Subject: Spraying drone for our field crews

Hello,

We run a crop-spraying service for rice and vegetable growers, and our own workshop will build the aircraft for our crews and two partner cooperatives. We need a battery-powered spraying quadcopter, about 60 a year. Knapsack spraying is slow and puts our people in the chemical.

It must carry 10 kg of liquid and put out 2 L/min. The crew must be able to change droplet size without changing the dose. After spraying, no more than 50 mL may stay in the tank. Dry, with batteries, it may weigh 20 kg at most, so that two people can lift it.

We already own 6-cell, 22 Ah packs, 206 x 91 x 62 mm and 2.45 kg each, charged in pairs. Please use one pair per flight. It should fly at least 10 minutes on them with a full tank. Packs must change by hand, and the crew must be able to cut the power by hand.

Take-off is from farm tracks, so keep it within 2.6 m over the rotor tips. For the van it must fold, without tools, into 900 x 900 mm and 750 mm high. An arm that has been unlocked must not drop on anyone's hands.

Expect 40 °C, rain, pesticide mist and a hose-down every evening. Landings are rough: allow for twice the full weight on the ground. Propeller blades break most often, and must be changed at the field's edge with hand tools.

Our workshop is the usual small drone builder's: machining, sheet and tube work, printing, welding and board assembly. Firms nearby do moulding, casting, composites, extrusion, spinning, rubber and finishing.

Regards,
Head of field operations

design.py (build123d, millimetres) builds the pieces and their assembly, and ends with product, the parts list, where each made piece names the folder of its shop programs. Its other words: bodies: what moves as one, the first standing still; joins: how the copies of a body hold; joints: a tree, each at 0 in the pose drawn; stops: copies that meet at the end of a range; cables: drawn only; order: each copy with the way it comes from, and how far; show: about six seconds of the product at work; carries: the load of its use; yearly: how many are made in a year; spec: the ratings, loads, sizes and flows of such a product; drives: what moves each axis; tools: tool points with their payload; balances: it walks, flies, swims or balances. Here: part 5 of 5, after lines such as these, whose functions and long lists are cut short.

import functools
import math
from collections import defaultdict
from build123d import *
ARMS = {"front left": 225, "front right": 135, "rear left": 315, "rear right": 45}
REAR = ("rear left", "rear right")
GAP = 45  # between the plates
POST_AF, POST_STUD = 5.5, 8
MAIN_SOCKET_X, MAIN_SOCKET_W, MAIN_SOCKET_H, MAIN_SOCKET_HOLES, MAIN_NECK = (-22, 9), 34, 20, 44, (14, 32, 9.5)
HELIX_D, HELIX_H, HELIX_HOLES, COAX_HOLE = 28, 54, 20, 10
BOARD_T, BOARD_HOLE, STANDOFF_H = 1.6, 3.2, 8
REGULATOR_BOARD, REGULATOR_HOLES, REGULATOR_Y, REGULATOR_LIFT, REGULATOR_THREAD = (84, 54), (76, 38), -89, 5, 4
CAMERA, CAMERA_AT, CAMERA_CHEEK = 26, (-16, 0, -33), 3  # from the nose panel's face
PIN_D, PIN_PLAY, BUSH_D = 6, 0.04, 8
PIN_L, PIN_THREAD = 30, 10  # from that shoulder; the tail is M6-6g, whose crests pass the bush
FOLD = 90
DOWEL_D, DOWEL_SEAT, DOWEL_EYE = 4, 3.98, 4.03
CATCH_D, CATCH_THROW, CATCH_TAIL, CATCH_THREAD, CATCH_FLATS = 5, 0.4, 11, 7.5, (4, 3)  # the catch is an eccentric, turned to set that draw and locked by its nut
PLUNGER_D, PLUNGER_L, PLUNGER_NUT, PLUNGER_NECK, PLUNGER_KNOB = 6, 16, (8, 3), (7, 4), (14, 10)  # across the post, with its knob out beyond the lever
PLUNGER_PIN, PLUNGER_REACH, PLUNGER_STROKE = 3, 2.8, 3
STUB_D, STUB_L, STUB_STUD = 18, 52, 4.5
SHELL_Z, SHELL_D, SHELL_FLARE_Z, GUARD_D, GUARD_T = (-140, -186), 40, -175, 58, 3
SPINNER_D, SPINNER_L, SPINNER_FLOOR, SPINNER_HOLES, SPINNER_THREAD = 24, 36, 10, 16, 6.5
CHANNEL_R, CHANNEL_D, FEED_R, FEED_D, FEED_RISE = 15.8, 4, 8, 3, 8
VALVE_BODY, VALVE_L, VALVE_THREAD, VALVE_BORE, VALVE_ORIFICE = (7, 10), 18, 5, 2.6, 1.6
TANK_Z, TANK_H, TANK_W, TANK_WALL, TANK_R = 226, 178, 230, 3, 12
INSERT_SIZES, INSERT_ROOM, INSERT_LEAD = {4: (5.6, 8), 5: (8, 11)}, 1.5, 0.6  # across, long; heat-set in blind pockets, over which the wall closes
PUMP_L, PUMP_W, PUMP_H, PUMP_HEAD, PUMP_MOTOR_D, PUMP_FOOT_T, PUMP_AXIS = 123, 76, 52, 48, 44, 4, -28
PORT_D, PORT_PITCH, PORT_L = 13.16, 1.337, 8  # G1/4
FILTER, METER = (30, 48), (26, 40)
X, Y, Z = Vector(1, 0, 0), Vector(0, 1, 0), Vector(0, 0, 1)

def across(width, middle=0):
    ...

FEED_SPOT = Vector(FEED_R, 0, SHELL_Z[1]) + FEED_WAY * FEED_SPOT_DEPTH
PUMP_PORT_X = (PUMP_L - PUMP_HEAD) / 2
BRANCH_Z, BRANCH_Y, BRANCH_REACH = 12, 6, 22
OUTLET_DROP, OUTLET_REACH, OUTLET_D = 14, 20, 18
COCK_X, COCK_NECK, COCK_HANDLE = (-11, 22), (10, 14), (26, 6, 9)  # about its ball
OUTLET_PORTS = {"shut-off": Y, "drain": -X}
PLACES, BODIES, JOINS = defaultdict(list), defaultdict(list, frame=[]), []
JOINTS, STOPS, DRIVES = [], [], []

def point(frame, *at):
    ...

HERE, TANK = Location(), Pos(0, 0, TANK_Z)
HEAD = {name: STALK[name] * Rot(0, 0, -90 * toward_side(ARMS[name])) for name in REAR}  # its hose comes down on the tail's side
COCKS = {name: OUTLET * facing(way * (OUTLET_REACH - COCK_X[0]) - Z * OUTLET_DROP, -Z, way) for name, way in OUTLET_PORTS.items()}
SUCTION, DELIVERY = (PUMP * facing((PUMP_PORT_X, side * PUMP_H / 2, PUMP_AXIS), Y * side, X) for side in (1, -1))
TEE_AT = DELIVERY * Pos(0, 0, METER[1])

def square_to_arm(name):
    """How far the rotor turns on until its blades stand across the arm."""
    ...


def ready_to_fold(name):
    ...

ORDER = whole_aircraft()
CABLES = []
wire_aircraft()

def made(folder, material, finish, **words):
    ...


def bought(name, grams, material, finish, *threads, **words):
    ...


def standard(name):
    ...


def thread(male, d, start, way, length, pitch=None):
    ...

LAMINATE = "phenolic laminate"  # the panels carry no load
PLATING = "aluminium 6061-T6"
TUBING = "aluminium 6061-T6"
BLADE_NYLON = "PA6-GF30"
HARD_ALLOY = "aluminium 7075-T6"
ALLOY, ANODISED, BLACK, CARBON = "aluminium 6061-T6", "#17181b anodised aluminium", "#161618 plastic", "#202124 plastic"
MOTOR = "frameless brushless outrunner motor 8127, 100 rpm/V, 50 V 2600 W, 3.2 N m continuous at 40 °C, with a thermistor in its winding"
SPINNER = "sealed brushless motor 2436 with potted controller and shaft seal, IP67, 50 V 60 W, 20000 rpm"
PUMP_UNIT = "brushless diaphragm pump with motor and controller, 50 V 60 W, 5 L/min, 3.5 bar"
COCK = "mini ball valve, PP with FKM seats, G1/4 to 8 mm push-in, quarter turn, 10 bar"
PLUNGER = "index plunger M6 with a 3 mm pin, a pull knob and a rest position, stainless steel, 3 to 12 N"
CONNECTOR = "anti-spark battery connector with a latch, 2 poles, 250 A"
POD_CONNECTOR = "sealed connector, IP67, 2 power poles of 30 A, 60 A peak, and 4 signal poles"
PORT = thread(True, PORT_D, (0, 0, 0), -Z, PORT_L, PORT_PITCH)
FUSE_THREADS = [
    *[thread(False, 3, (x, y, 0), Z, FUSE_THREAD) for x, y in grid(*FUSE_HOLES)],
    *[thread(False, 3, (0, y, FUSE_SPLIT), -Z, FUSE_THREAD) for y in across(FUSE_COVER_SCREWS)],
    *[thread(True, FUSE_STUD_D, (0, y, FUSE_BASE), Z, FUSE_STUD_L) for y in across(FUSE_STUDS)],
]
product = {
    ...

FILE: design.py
    "pieces": {
        "Bottom plate": made("bottom_plate", PLATING, ANODISED),
        "Top plate": made("top_plate", PLATING, ANODISED),
        "Side panel": made("side_panel", LAMINATE, CARBON),
        "Tail panel": made("tail_panel", LAMINATE, CARBON),
        "Nose panel": made("nose_panel", LAMINATE, CARBON),
        "Corner panel": made("corner_panel", LAMINATE, CARBON),
        "Lid": made("lid", "PA12", "#262729 plastic"),
        "Cover": made("cover", "PA12", "#1418b4 paint"),
        "Cover gasket": made("cover_gasket", "foam", "black foam"),
        "Controller pad": made("controller_pad", "foam", "black foam"),
        "Antenna housing": made("antenna_housing", "PA12", BLACK),
        "Nose housing": made("nose_housing", "PA12", BLACK),
        "Nose gasket": made("nose_gasket", "foam", "black foam"),
        "Power board": made("power_board", "FR4", "green plastic"),
        "Regulator board": made("regulator_board", "FR4", "green plastic"),
        "Lamp board": made("lamp_board", "FR4", "white plastic"),
        "Root socket": made("root_socket", ALLOY, ANODISED),
        "Root saddle": made("root_saddle", ALLOY, ANODISED),
        "Root clamp": made("root_clamp", ALLOY, ANODISED),
        "Inner tube": made("inner_tube", TUBING, ANODISED),
        "Outer tube": made("outer_tube", TUBING, ANODISED),
        "Wire grip": made("wire_grip", "rubber EPDM", "black rubber"),
        "Inner hinge": made("inner_hinge", ALLOY, ANODISED),
        "Outer hinge": made("outer_hinge", ALLOY, ANODISED),
        "Latch lever": made("latch_lever", HARD_ALLOY, ANODISED),
        "Hinge pin": made("hinge_pin", "stainless steel 420", "stainless steel", threads=[thread(True, PIN_D, (0, 0, -PIN_L), Z, PIN_THREAD)]),
        "Pod clamp": made("pod_clamp", ALLOY, ANODISED),
        "Controller tub": made("controller_tub", ALLOY, ANODISED),
        "Mount plate": made("mount_plate", ALLOY, ANODISED),
        "Motor base": made("motor_base", ALLOY, ANODISED),
        "Bell cap": made("bell_cap", ALLOY, ANODISED),
        "Tub hood": made("tub_hood", "PA12", BLACK),
        "Tub gasket": made("tub_gasket", "foam", "black foam"),
        "Lens": made("lens", "acrylic", "clear"),
        "Rotor yoke": made("rotor_yoke", "mild steel S235", "#17181b paint"),
        "Rotor shaft": made("rotor_shaft", "stainless steel 303", "stainless steel"),
        "Propeller hub": made("propeller_hub", ALLOY, ANODISED),
        "Propeller clip": made("propeller_clip", ALLOY, ANODISED),
        "Blade sleeve": made("blade_sleeve", "stainless steel 303", "stainless steel"),
        "CW blade": made("cw_blade", BLADE_NYLON, CARBON),
        "CCW blade": made("ccw_blade", BLADE_NYLON, CARBON),
        "Stalk bracket": made("stalk_bracket", "PA12", BLACK),
        "Stalk knuckle": made("stalk_knuckle", "PA12", BLACK),
        "Atomiser neck": made("atomiser_neck", "PA12", BLACK),
        "Stalk tube": made("stalk_tube", TUBING, ANODISED),
        "Atomiser shell": made("atomiser_shell", ALLOY, ANODISED),
        "Spray disc": made("spray_disc", ALLOY, ANODISED),
        "Leg": made("leg", ALLOY, ANODISED),
        "Skid": made("skid", ALLOY, ANODISED),
        "Cross bar": made("cross_bar", ALLOY, ANODISED),
        "Leg socket": made("leg_socket", ALLOY, ANODISED),
        "Skid sleeve": made("skid_sleeve", "foam", "#1d1e20 foam"),
        "Skid tee": made("skid_tee", "PA12", BLACK),
        "Bar collar": made("bar_collar", "PA12", BLACK),
        "Leg rail": made("leg_rail", "PA12", BLACK),
        "Right-hand tank bracket": made("right_hand_tank_bracket", "PA12", BLACK),

        "Left-hand tank bracket": made("left_hand_tank_bracket", "PA12", BLACK),
        "Tank": made("tank", "HDPE", "#e4e3de plastic"),
        "Filler neck": made("filler_neck", "HDPE", BLACK),
        "Cap seal": made("cap_seal", "silicone", "#d9d2b8 rubber"),
        "Filler cap": made("filler_cap", "HDPE", BLACK),
        "Strainer": made("strainer", "PA12", "white plastic"),
        "Battery tray": made("battery_tray", "PA12", BLACK),
        "Lid gasket": made("lid_gasket", "foam", "black foam"),
        "Receiver pad": made("receiver_pad", "foam", "black foam"),
        "Radio pad": made("radio_pad", "foam", "black foam"),
        "Catch pin": made("catch_pin", "stainless steel 420", "stainless steel", threads=[thread(True, DOWEL_D, (0, 0, -CATCH_TAIL), Z, CATCH_THREAD)]),
        "Phase bung": made("phase_bung", "rubber EPDM", "black rubber"),
        "Brake plate": made("brake_plate", "stainless steel 304", "stainless steel"),
        "Radar bracket": made("radar_bracket", "PA12", BLACK),
        "Stator core": bought(MOTOR, 290, "electrical steel", "grey steel"),
        "Stator winding": bought(MOTOR, 152, "copper", "copper"),
        "Magnet ring": bought(MOTOR, 97, "neodymium", "nickel"),
        "Bearing inner ring": standard("BEARING 6901"),  # ordered with lip seals on both sides
        "Bearing outer ring": standard("BEARING 6901"),
        "Circlip": bought("shaft circlip DIN 471 12 x 1, groove 11.5 x 1.1", 0.5, "stainless spring steel", "stainless steel", flexible=True),
        "Bearing spacer": bought("spacer sleeve 12.1 x 15 x 20.5, aluminium", 3.5, "aluminium", "aluminium"),
        "Speed controller": bought("uncased sensorless speed controller board on a heat spreader, 60 V 80 A, with 12 V lamp output and thermistor input", 75, "aluminium", "grey plastic"),
        "Potting": bought("two-part polyurethane potting resin for electronics", 24, "polyurethane resin", BLACK),
        "Pod socket": bought(f"bulkhead socket of a {POD_CONNECTOR}", 7, "PA6", BLACK),
        "Pod plug": bought(f"angled plug of a {POD_CONNECTOR}", 7, "PA6", BLACK),
        "Flight controller": bought("flight controller module with inertial sensors, barometer and spray outputs, 5 V 3 W, with two supply inputs that change over and a separate sensor rail", 75, "aluminium", "aluminium"),
        "RTK receiver": bought("dual-antenna RTK satellite receiver module, 5 V 1.5 W", 50, "aluminium", "aluminium"),
        "Radio": bought("control, telemetry and video radio module, 12 V 3 W", 25, "ABS", BLACK),
        "Helix antenna": bought("helical GNSS antenna 28 x 54, SMA", 20, "PC", BLACK, *[thread(False, 3, (x, 0, 0), Z, 6) for x in across(HELIX_HOLES)]),
        "Stub antenna": bought("stub antenna 2.4 GHz, 18 x 52, M4 stud", 10, "TPE", BLACK, thread(True, 4, (0, 0, 0), Z, STUB_STUD)),
        "Camera": bought("FPV camera module 26 mm, 12 V 2 W", 22, "ABS", BLACK, *[thread(False, 3, (0, side * CAMERA / 2, 0), Y * -side, 5) for side in (-1, 1)]),
        "Spot lamp": bought("LED spot lamp module 20 mm, 5 V 1 W", 6, "PC", "#f2f2ee plastic"),
        "Height radar": bought("height radar sensor module 24 GHz, 5 V 1.5 W", 60, "PC", BLACK),
        "Battery pack": bought("lithium polymer battery pack 6S 22.2 V 22 Ah with protection board, thermistor and balance socket, 206 x 91 x 62", 2450, "lithium polymer", BLACK),
        "Main fuse": bought("MEGA bolt-down fuse 70 V 250 A, holes 50.8 apart", 12, "copper", "tin"),
        "Fuse holder": bought("sealed MEGA fuse holder base 120 x 40 with two M8 studs and brass inserts", 55, "PA6", BLACK, *FUSE_THREADS),
        "Fuse cover": bought("screwed cover with a lip seal for a MEGA fuse holder, IP67", 18, "PA6", BLACK),
        "Fuse lug": bought("crimp ring lug M8 for 6 AWG, tinned copper, with a sealing sleeve", 9, "copper", "tin"),
        "Battery strap": bought("hook-and-loop webbing strap 20 x 600", 14, "fabric", "black fabric", flexible=True),
        "Main socket": bought(f"shrouded panel socket of an {CONNECTOR}", 38, "PA6", BLACK, *[thread(False, 3, (0, y, 0), -Z, 6) for y in across(MAIN_SOCKET_HOLES)]),
        "Main plug": bought(f"plug, with recessed contacts, of an {CONNECTOR}", 32, "PA6", BLACK),
        "Arm socket": bought("XT60PW-F board socket, 2 poles, 30 A, 60 A peak", 4, "PA6", "yellow plastic"),
        "Arm plug": bought("XT60-M cable plug, 2 poles, 30 A, 60 A peak", 4, "PA6", "yellow plastic"),
        "Pump": bought(PUMP_UNIT, 328, "PA6", BLACK, *[thread(False, PORT_D, (PUMP_PORT_X, side * PUMP_H / 2, PUMP_AXIS), Y * -side, PORT_L + 1, PORT_PITCH) for side in (-1, 1)]),
        "Pump rotor": bought(PUMP_UNIT, 60, "steel", "steel"),
        "Line filter": bought("in-line filter 80 mesh, G1/4 to 8 mm push-in", 22, "PP", BLACK, PORT),
        "Flow meter": bought("turbine flow meter G1/4, 0.3 to 6 L/min, 5 V", 28, "acetal", BLACK, PORT, thread(False, PORT_D, (0, 0, METER[1]), -Z, PORT_L + 1, PORT_PITCH)),
        "Check valve": bought("anti-drip check valve, M5 to 6 x 4 hose, 1.6 mm orifice, opens at 0.5 bar", 3, "stainless steel 316", "stainless steel", thread(True, 5, (0, 0, 0), -Z, VALVE_THREAD)),
        "Sealing bush": bought("tank sealing bush for a 21 mm hole and a 16 mm spigot", 2, "rubber EPDM", "black rubber", flexible=True),
        "Hose tee": bought("push-in branch elbow G1/4 to 2 x 6 mm hose", 18, "PBT", "#1b2450 plastic", PORT),
        "Outlet tee": bought("tank outlet tee, 16 mm barbed spigot to two G1/4 ports at a right angle", 12, "PP", BLACK, *[thread(False, PORT_D, way * OUTLET_REACH - Z * OUTLET_DROP, -way, PORT_L + 1, PORT_PITCH) for way in OUTLET_PORTS.values()]),
        "Valve body": bought(COCK, 11, "PP", BLACK, thread(True, PORT_D, (COCK_X[0], 0, 0), -X, PORT_L, PORT_PITCH)),
        "Valve handle": bought(COCK, 3, "PP", BLACK),
        "Level switch": bought("float level switch, 16 mm barbed spigot, 5 V", 9, "PP", "white plastic"),
        "Vent valve": bought("duckbill vent valve for a 6 mm hole", 0.3, "silicone", "black rubber", flexible=True),
        "Tank insert": bought("knurled heat-set insert M5, 8.4 x 11, for an 8 mm hole, brass", 3.2, "brass C360", "brass", thread(False, 5, (0, 0, 0), Z, INSERT_SIZES[5][1])),
        "Small tank insert": bought("knurled heat-set insert M4, 6.3 x 8, for a 5.6 mm hole, brass", 0.8, "brass C360", "brass", thread(False, 4, (0, 0, 0), Z, INSERT_SIZES[4][1])),
        "Tank damper": bought("rubber washer 8.2 x 18 x 3.5", 0.8, "rubber EPDM", "black rubber"),
        "Mount sleeve": bought("spacer sleeve 5.3 x 8 x 10, stainless steel", 2.2, "stainless steel 304", "stainless steel"),
        "Mount washer": bought("large washer ISO 7093 M5, 5.3 x 15 x 1.2", 1.4, "stainless steel 304", "stainless steel"),
        "Atomiser motor": bought(SPINNER, 58, "aluminium", "aluminium", *[thread(False, 3, (0, y, 0), Z, SPINNER_THREAD) for y in across(SPINNER_HOLES)]),
        "Atomiser rotor": bought(SPINNER, 16, "stainless steel 420", "stainless steel"),
        "Friction washer": bought("friction washer 5.3 x 20 x 1", 0.3, "PA6", BLACK),
        "Blade washer": bought("acetal washer 10.4 x 25 x 1", 0.6, "acetal", BLACK),
        "Blade spring": bought("wave spring washer for bearing 608, 21.6 x 17.8 x 0.3, 30 N at 1.2 high", 0.3, "stainless spring steel", "stainless steel", flexible=True),
        "Blade bolt": bought("socket cap screw ISO 4762 M5 x 25, class 12.9, zinc flake, with a locking patch", 4.7, "alloy steel", "zinc steel", thread(True, 5, (0, 0, -3), -Z, 22)),
        "Hinge bush": bought("wrapped composite bush 6 x 8 x 8", 1.2, "bronze", "bronze"),
        "Brake lining": bought("sintered bronze friction washer 6.2 x 16 x 1, dry, friction 0.3", 1.2, "sintered bronze", "bronze"),
        "Thrust washer": bought("hardened thrust washer 6.2 x 16 x 1, stainless steel", 1.3, "stainless steel 420", "stainless steel"),
        "Brake spring": bought("conical spring washer DIN 6796 M6, 6.4 x 14 x 1.5, 2 high when free, black zinc flake", 1.4, "spring steel", "blackened steel"),
        "Brake nut": {**standard("ISO7040 M6"), "finish": "blackened steel"},
        "Plunger body": bought(PLUNGER, 3.2, "stainless steel 303", "stainless steel", thread(True, PLUNGER_D, (0, 0, 0), -Z, PLUNGER_L)),
        "Plunger pin": bought(PLUNGER, 3.4, "stainless steel 303", BLACK),
        "Latch pin": bought("hardened dowel pin ISO 8734 4 x 16, stainless steel", 1.6, "stainless steel 420", "stainless steel"),
        "Rivet": bought("closed-end blind rivet 4 x 9.5, dome, aluminium", 0.7, "aluminium AlMg3.5", "aluminium", set=True),
        "Short rivet": bought("closed-end blind rivet 4 x 9, dome, aluminium", 0.7, "aluminium AlMg3.5", "aluminium", set=True),
        "Hose tie": bought("cable tie 3.6 x 200, nylon, 180 N", 0.8, "pa66", BLACK, flexible=True),
        "Lead tie": bought("cable tie 3.6 x 140, nylon, 180 N", 0.7, "pa66", BLACK, flexible=True),
        "Plain tie": bought("cable tie 3.6 x 140, nylon, 180 N, round the bare tube", 0.7, "pa66", BLACK, flexible=True),
        "Grommet": bought("split grommet for a 20 mm hole in 2.5 mm plate, for three 4 mm and three 2.5 mm leads", 2.8, "rubber", "black rubber", flexible=True),
        "Coax grommet": bought("split grommet for an 8 mm hole in 2.5 mm plate, bore 2.5", 0.6, "rubber", "black rubber", flexible=True),
        "Panel grommet": bought("split grommet for an 8 mm hole in 2 mm plate, bore 2.5", 0.5, "rubber", "black rubber", flexible=True),
        "Open grommet": bought("open grommet for a 13 mm hole in 2 mm plate, bore 10", 0.5, "rubber", "black rubber", flexible=True),
        "Breather": bought("snap-in membrane vent for a 4 mm hole, IP67", 0.1, "PA6", "light grey plastic"),
        "Spacer post": bought("male-female hexagon standoff M3 x 45 + 8, aluminium", 3.2, "aluminium", ANODISED, thread(True, 3, (0, 0, 0), -Z, POST_STUD), thread(False, 3, (0, 0, GAP), -Z, STANDOFF_H)),
        "Board standoff": bought("hexagon standoff M3 x 8, female-female, brass", 1.3, "brass C360", "brass", thread(False, 3, (0, 0, 0), Z, STANDOFF_H)),
        "Short standoff": bought("male-female hexagon standoff M3 x 5 + 8, brass", 1.3, "brass C360", "brass", thread(True, 3, (0, 0, 0), -Z, POST_STUD), thread(False, 3, (0, 0, REGULATOR_LIFT), -Z, REGULATOR_THREAD)),
        "Heat pad": bought("soft self-adhesive thermal gap pad 60 x 22 x 6, 3 W/mK, insulating", 20, "silicone", "grey rubber"),
        "Button screw M3x5": standard("ISO7380 M3x5"),
        "Button screw M3x6": standard("ISO7380 M3x6"),
        "Button screw M3x8": standard("ISO7380 M3x8"),
        "Button screw M3x10": standard("ISO7380 M3x10"),
        "Button screw M3x12": standard("ISO7380 M3x12"),
        "Button screw M4x12": standard("ISO7380 M4x12"),
        "Button screw M5x12": standard("ISO7380 M5x12"),
        "Button screw M5x35": standard("ISO7380 M5x35"),
        "Cap screw M3x16": standard("ISO4762 M3x16"),
        "Cap screw M3x35": standard("ISO4762 M3x35"),
        "Cap screw M4x20": standard("ISO4762 M4x20"),
        "Cap screw M4x30": standard("ISO4762 M4x30"),
        "Countersunk screw M3x10": standard("ISO10642 M3x10"),
        "Countersunk screw M3x16": standard("ISO10642 M3x16"),
        "Tapping screw 2.9x9.5": standard("TAPPING 2.9x9.5"),
        "Tapping screw 2.9x13": standard("TAPPING 2.9x13"),
        "Tapping screw 2.9x16": standard("TAPPING 2.9x16"),
        "Tapping screw 2.9x25": standard("TAPPING 2.9x25"),
        "Locking screw M5x20": bought("button head screw M5 x 20 with a nylon locking patch, ISO 7380, DIN 267-28", 3.7, "stainless steel 304", "stainless steel", thread(True, 5, (0, 0, 0), -Z, 20)),
        "Washer M4": standard("ISO7089 M4"),
        "Washer M5": standard("ISO7089 M5"),
        "Washer M8": standard("ISO7089 M8"),
        "Set screw M3x5": standard("ISO4026 M3x5"),
        "Lock nut M3": standard("ISO10511 M3"),
        "Lock nut M4": standard("ISO10511 M4"),
        "Lock nut M5": standard("ISO7040 M5"),
        "Nut M8": standard("ISO4032 M8"),
    },
    "bodies": dict(BODIES),
    "joins": JOINS,  # besides these, every screw that goes into metal, each plunger and each brake nut is set with thread locker
    "joints": JOINTS,
    "stops": STOPS,
    "drives": DRIVES,
    "tools": [{"on": "Tank-1", "at": point(TANK, 0, 0, TANK_H / 2), "payload_kg": 10}],
    "carries": [{"on": ["Tank-1"], "newtons": 100}],
    "balances": True,  # it flies
    # Rails. 44.4 V (50.4 V full), 90 A in the hover and 232 A for seconds: two 6S packs, each with 6 AWG leads to its own latched 250 A plug (pulling either stops everything);
    #   their sockets are in series through the 250 A main fuse under the belly, and feed the power board by two 6 AWG leads. Each pack is charged through its plug and its balance socket.
    #   From the power board: each pod's speed controller by an XT60 plug, two 12 AWG wires in the arm (22 A, 58 A peak) and the pod's plug; from it three plugged phases and a thermistor lead to the winding, and 12 V, 0.1 A to the lamp board;
    #   the pump and each atomiser by a three-core lead (plus, minus, speed; 1.4 A, 3 A blade fuse); the regulator board by a three-core lead on JST VH (flight and accessories, each with its own 2 A blade fuse).
    # 5 V flight, 0.9 A: a converter of its own, to the flight controller's first input (JST GH, 4 poles), which feeds the RTK receiver (a coax to each helix) and nothing outside the hub.
    # 5 V reserve, 0.8 A, or 1.7 A if the flight rail fails: a second converter, to the controller's second input (GH, 4 poles); and, each through a resettable fuse (GH, 2 poles),
    #   to the two spot lamps and to the controller's sensor rail, for height radar, flow meter and level switch.
    # 12 V, 0.5 A: a third converter, to the radio (JST PH, 4 poles; a coax to the stub antenna), and through a resettable fuse to the camera (PH, 3 poles), whose video the board passes on to the radio.
    # Signals from the flight controller: a throttle lead through each arm, which brings back speed and temperatures; one link to the power board (pack voltage, pump and atomiser speeds); one to the radio, whose kill switch cuts the throttles.
    "cables": CABLES,
    "order": ORDER,
    "show": [
        {"move": {"pump": 2160, **{f"{name} disc": 2880 for name in REAR}, **{f"{name} rotor": 1800 + square_to_arm(name) for name in ARMS}}, "seconds": 3.2, "steady": True},
        {"move": {f"{name} detent": PLUNGER_STROKE for name in ARMS}, "seconds": 0.2},
        {"move": {joint: value for name in ARMS for joint, value in ready_to_fold(name).items() if "rotor" not in joint}, "seconds": 0.7},
        {"move": {f"{name} fold": FOLD for name in ARMS}, "seconds": 1.2},
        {"move": {f"{name} fold": 0 for name in ARMS}, "seconds": 1.2},
        {"move": {joint: 0 for name in ARMS for joint in ready_to_fold(name) if "rotor" not in joint}, "seconds": 0.6},
        {"move": {f"{name} detent": 0 for name in ARMS}, "seconds": 0.2},
    ],
    "spec": {
        "grams": 20300,
        "volts": 44.4,
        "watts": 4000,
        "flows": [
            *[{"of": "water", "bar": 0, "in": point(TANK, 0, 0, TANK_H / 2), "out": point(COCKS[name], COCK_X[1] - 2, 0, 0), "open": {name: opens}, "shut": {name: 90 - opens}, "bore": 5} for name, opens in (("shut-off", 0), ("drain", 90))],
            {"of": "water", "bar": 3.5, "in": point(SUCTION, 0, 0, FILTER[1] - 2), "out": point(TEE_AT, BRANCH_REACH - 2, BRANCH_Y, BRANCH_Z), "bore": 3},
            *[{"of": "water", "bar": 3.5, "in": point(HEAD[name], CHANNEL_R, 0, SHELL_Z[0] + VALVE_L - 1), "out": point(HEAD[name], *FEED_SPOT), "bore": 1.2} for name in REAR],
        ],
    },
}
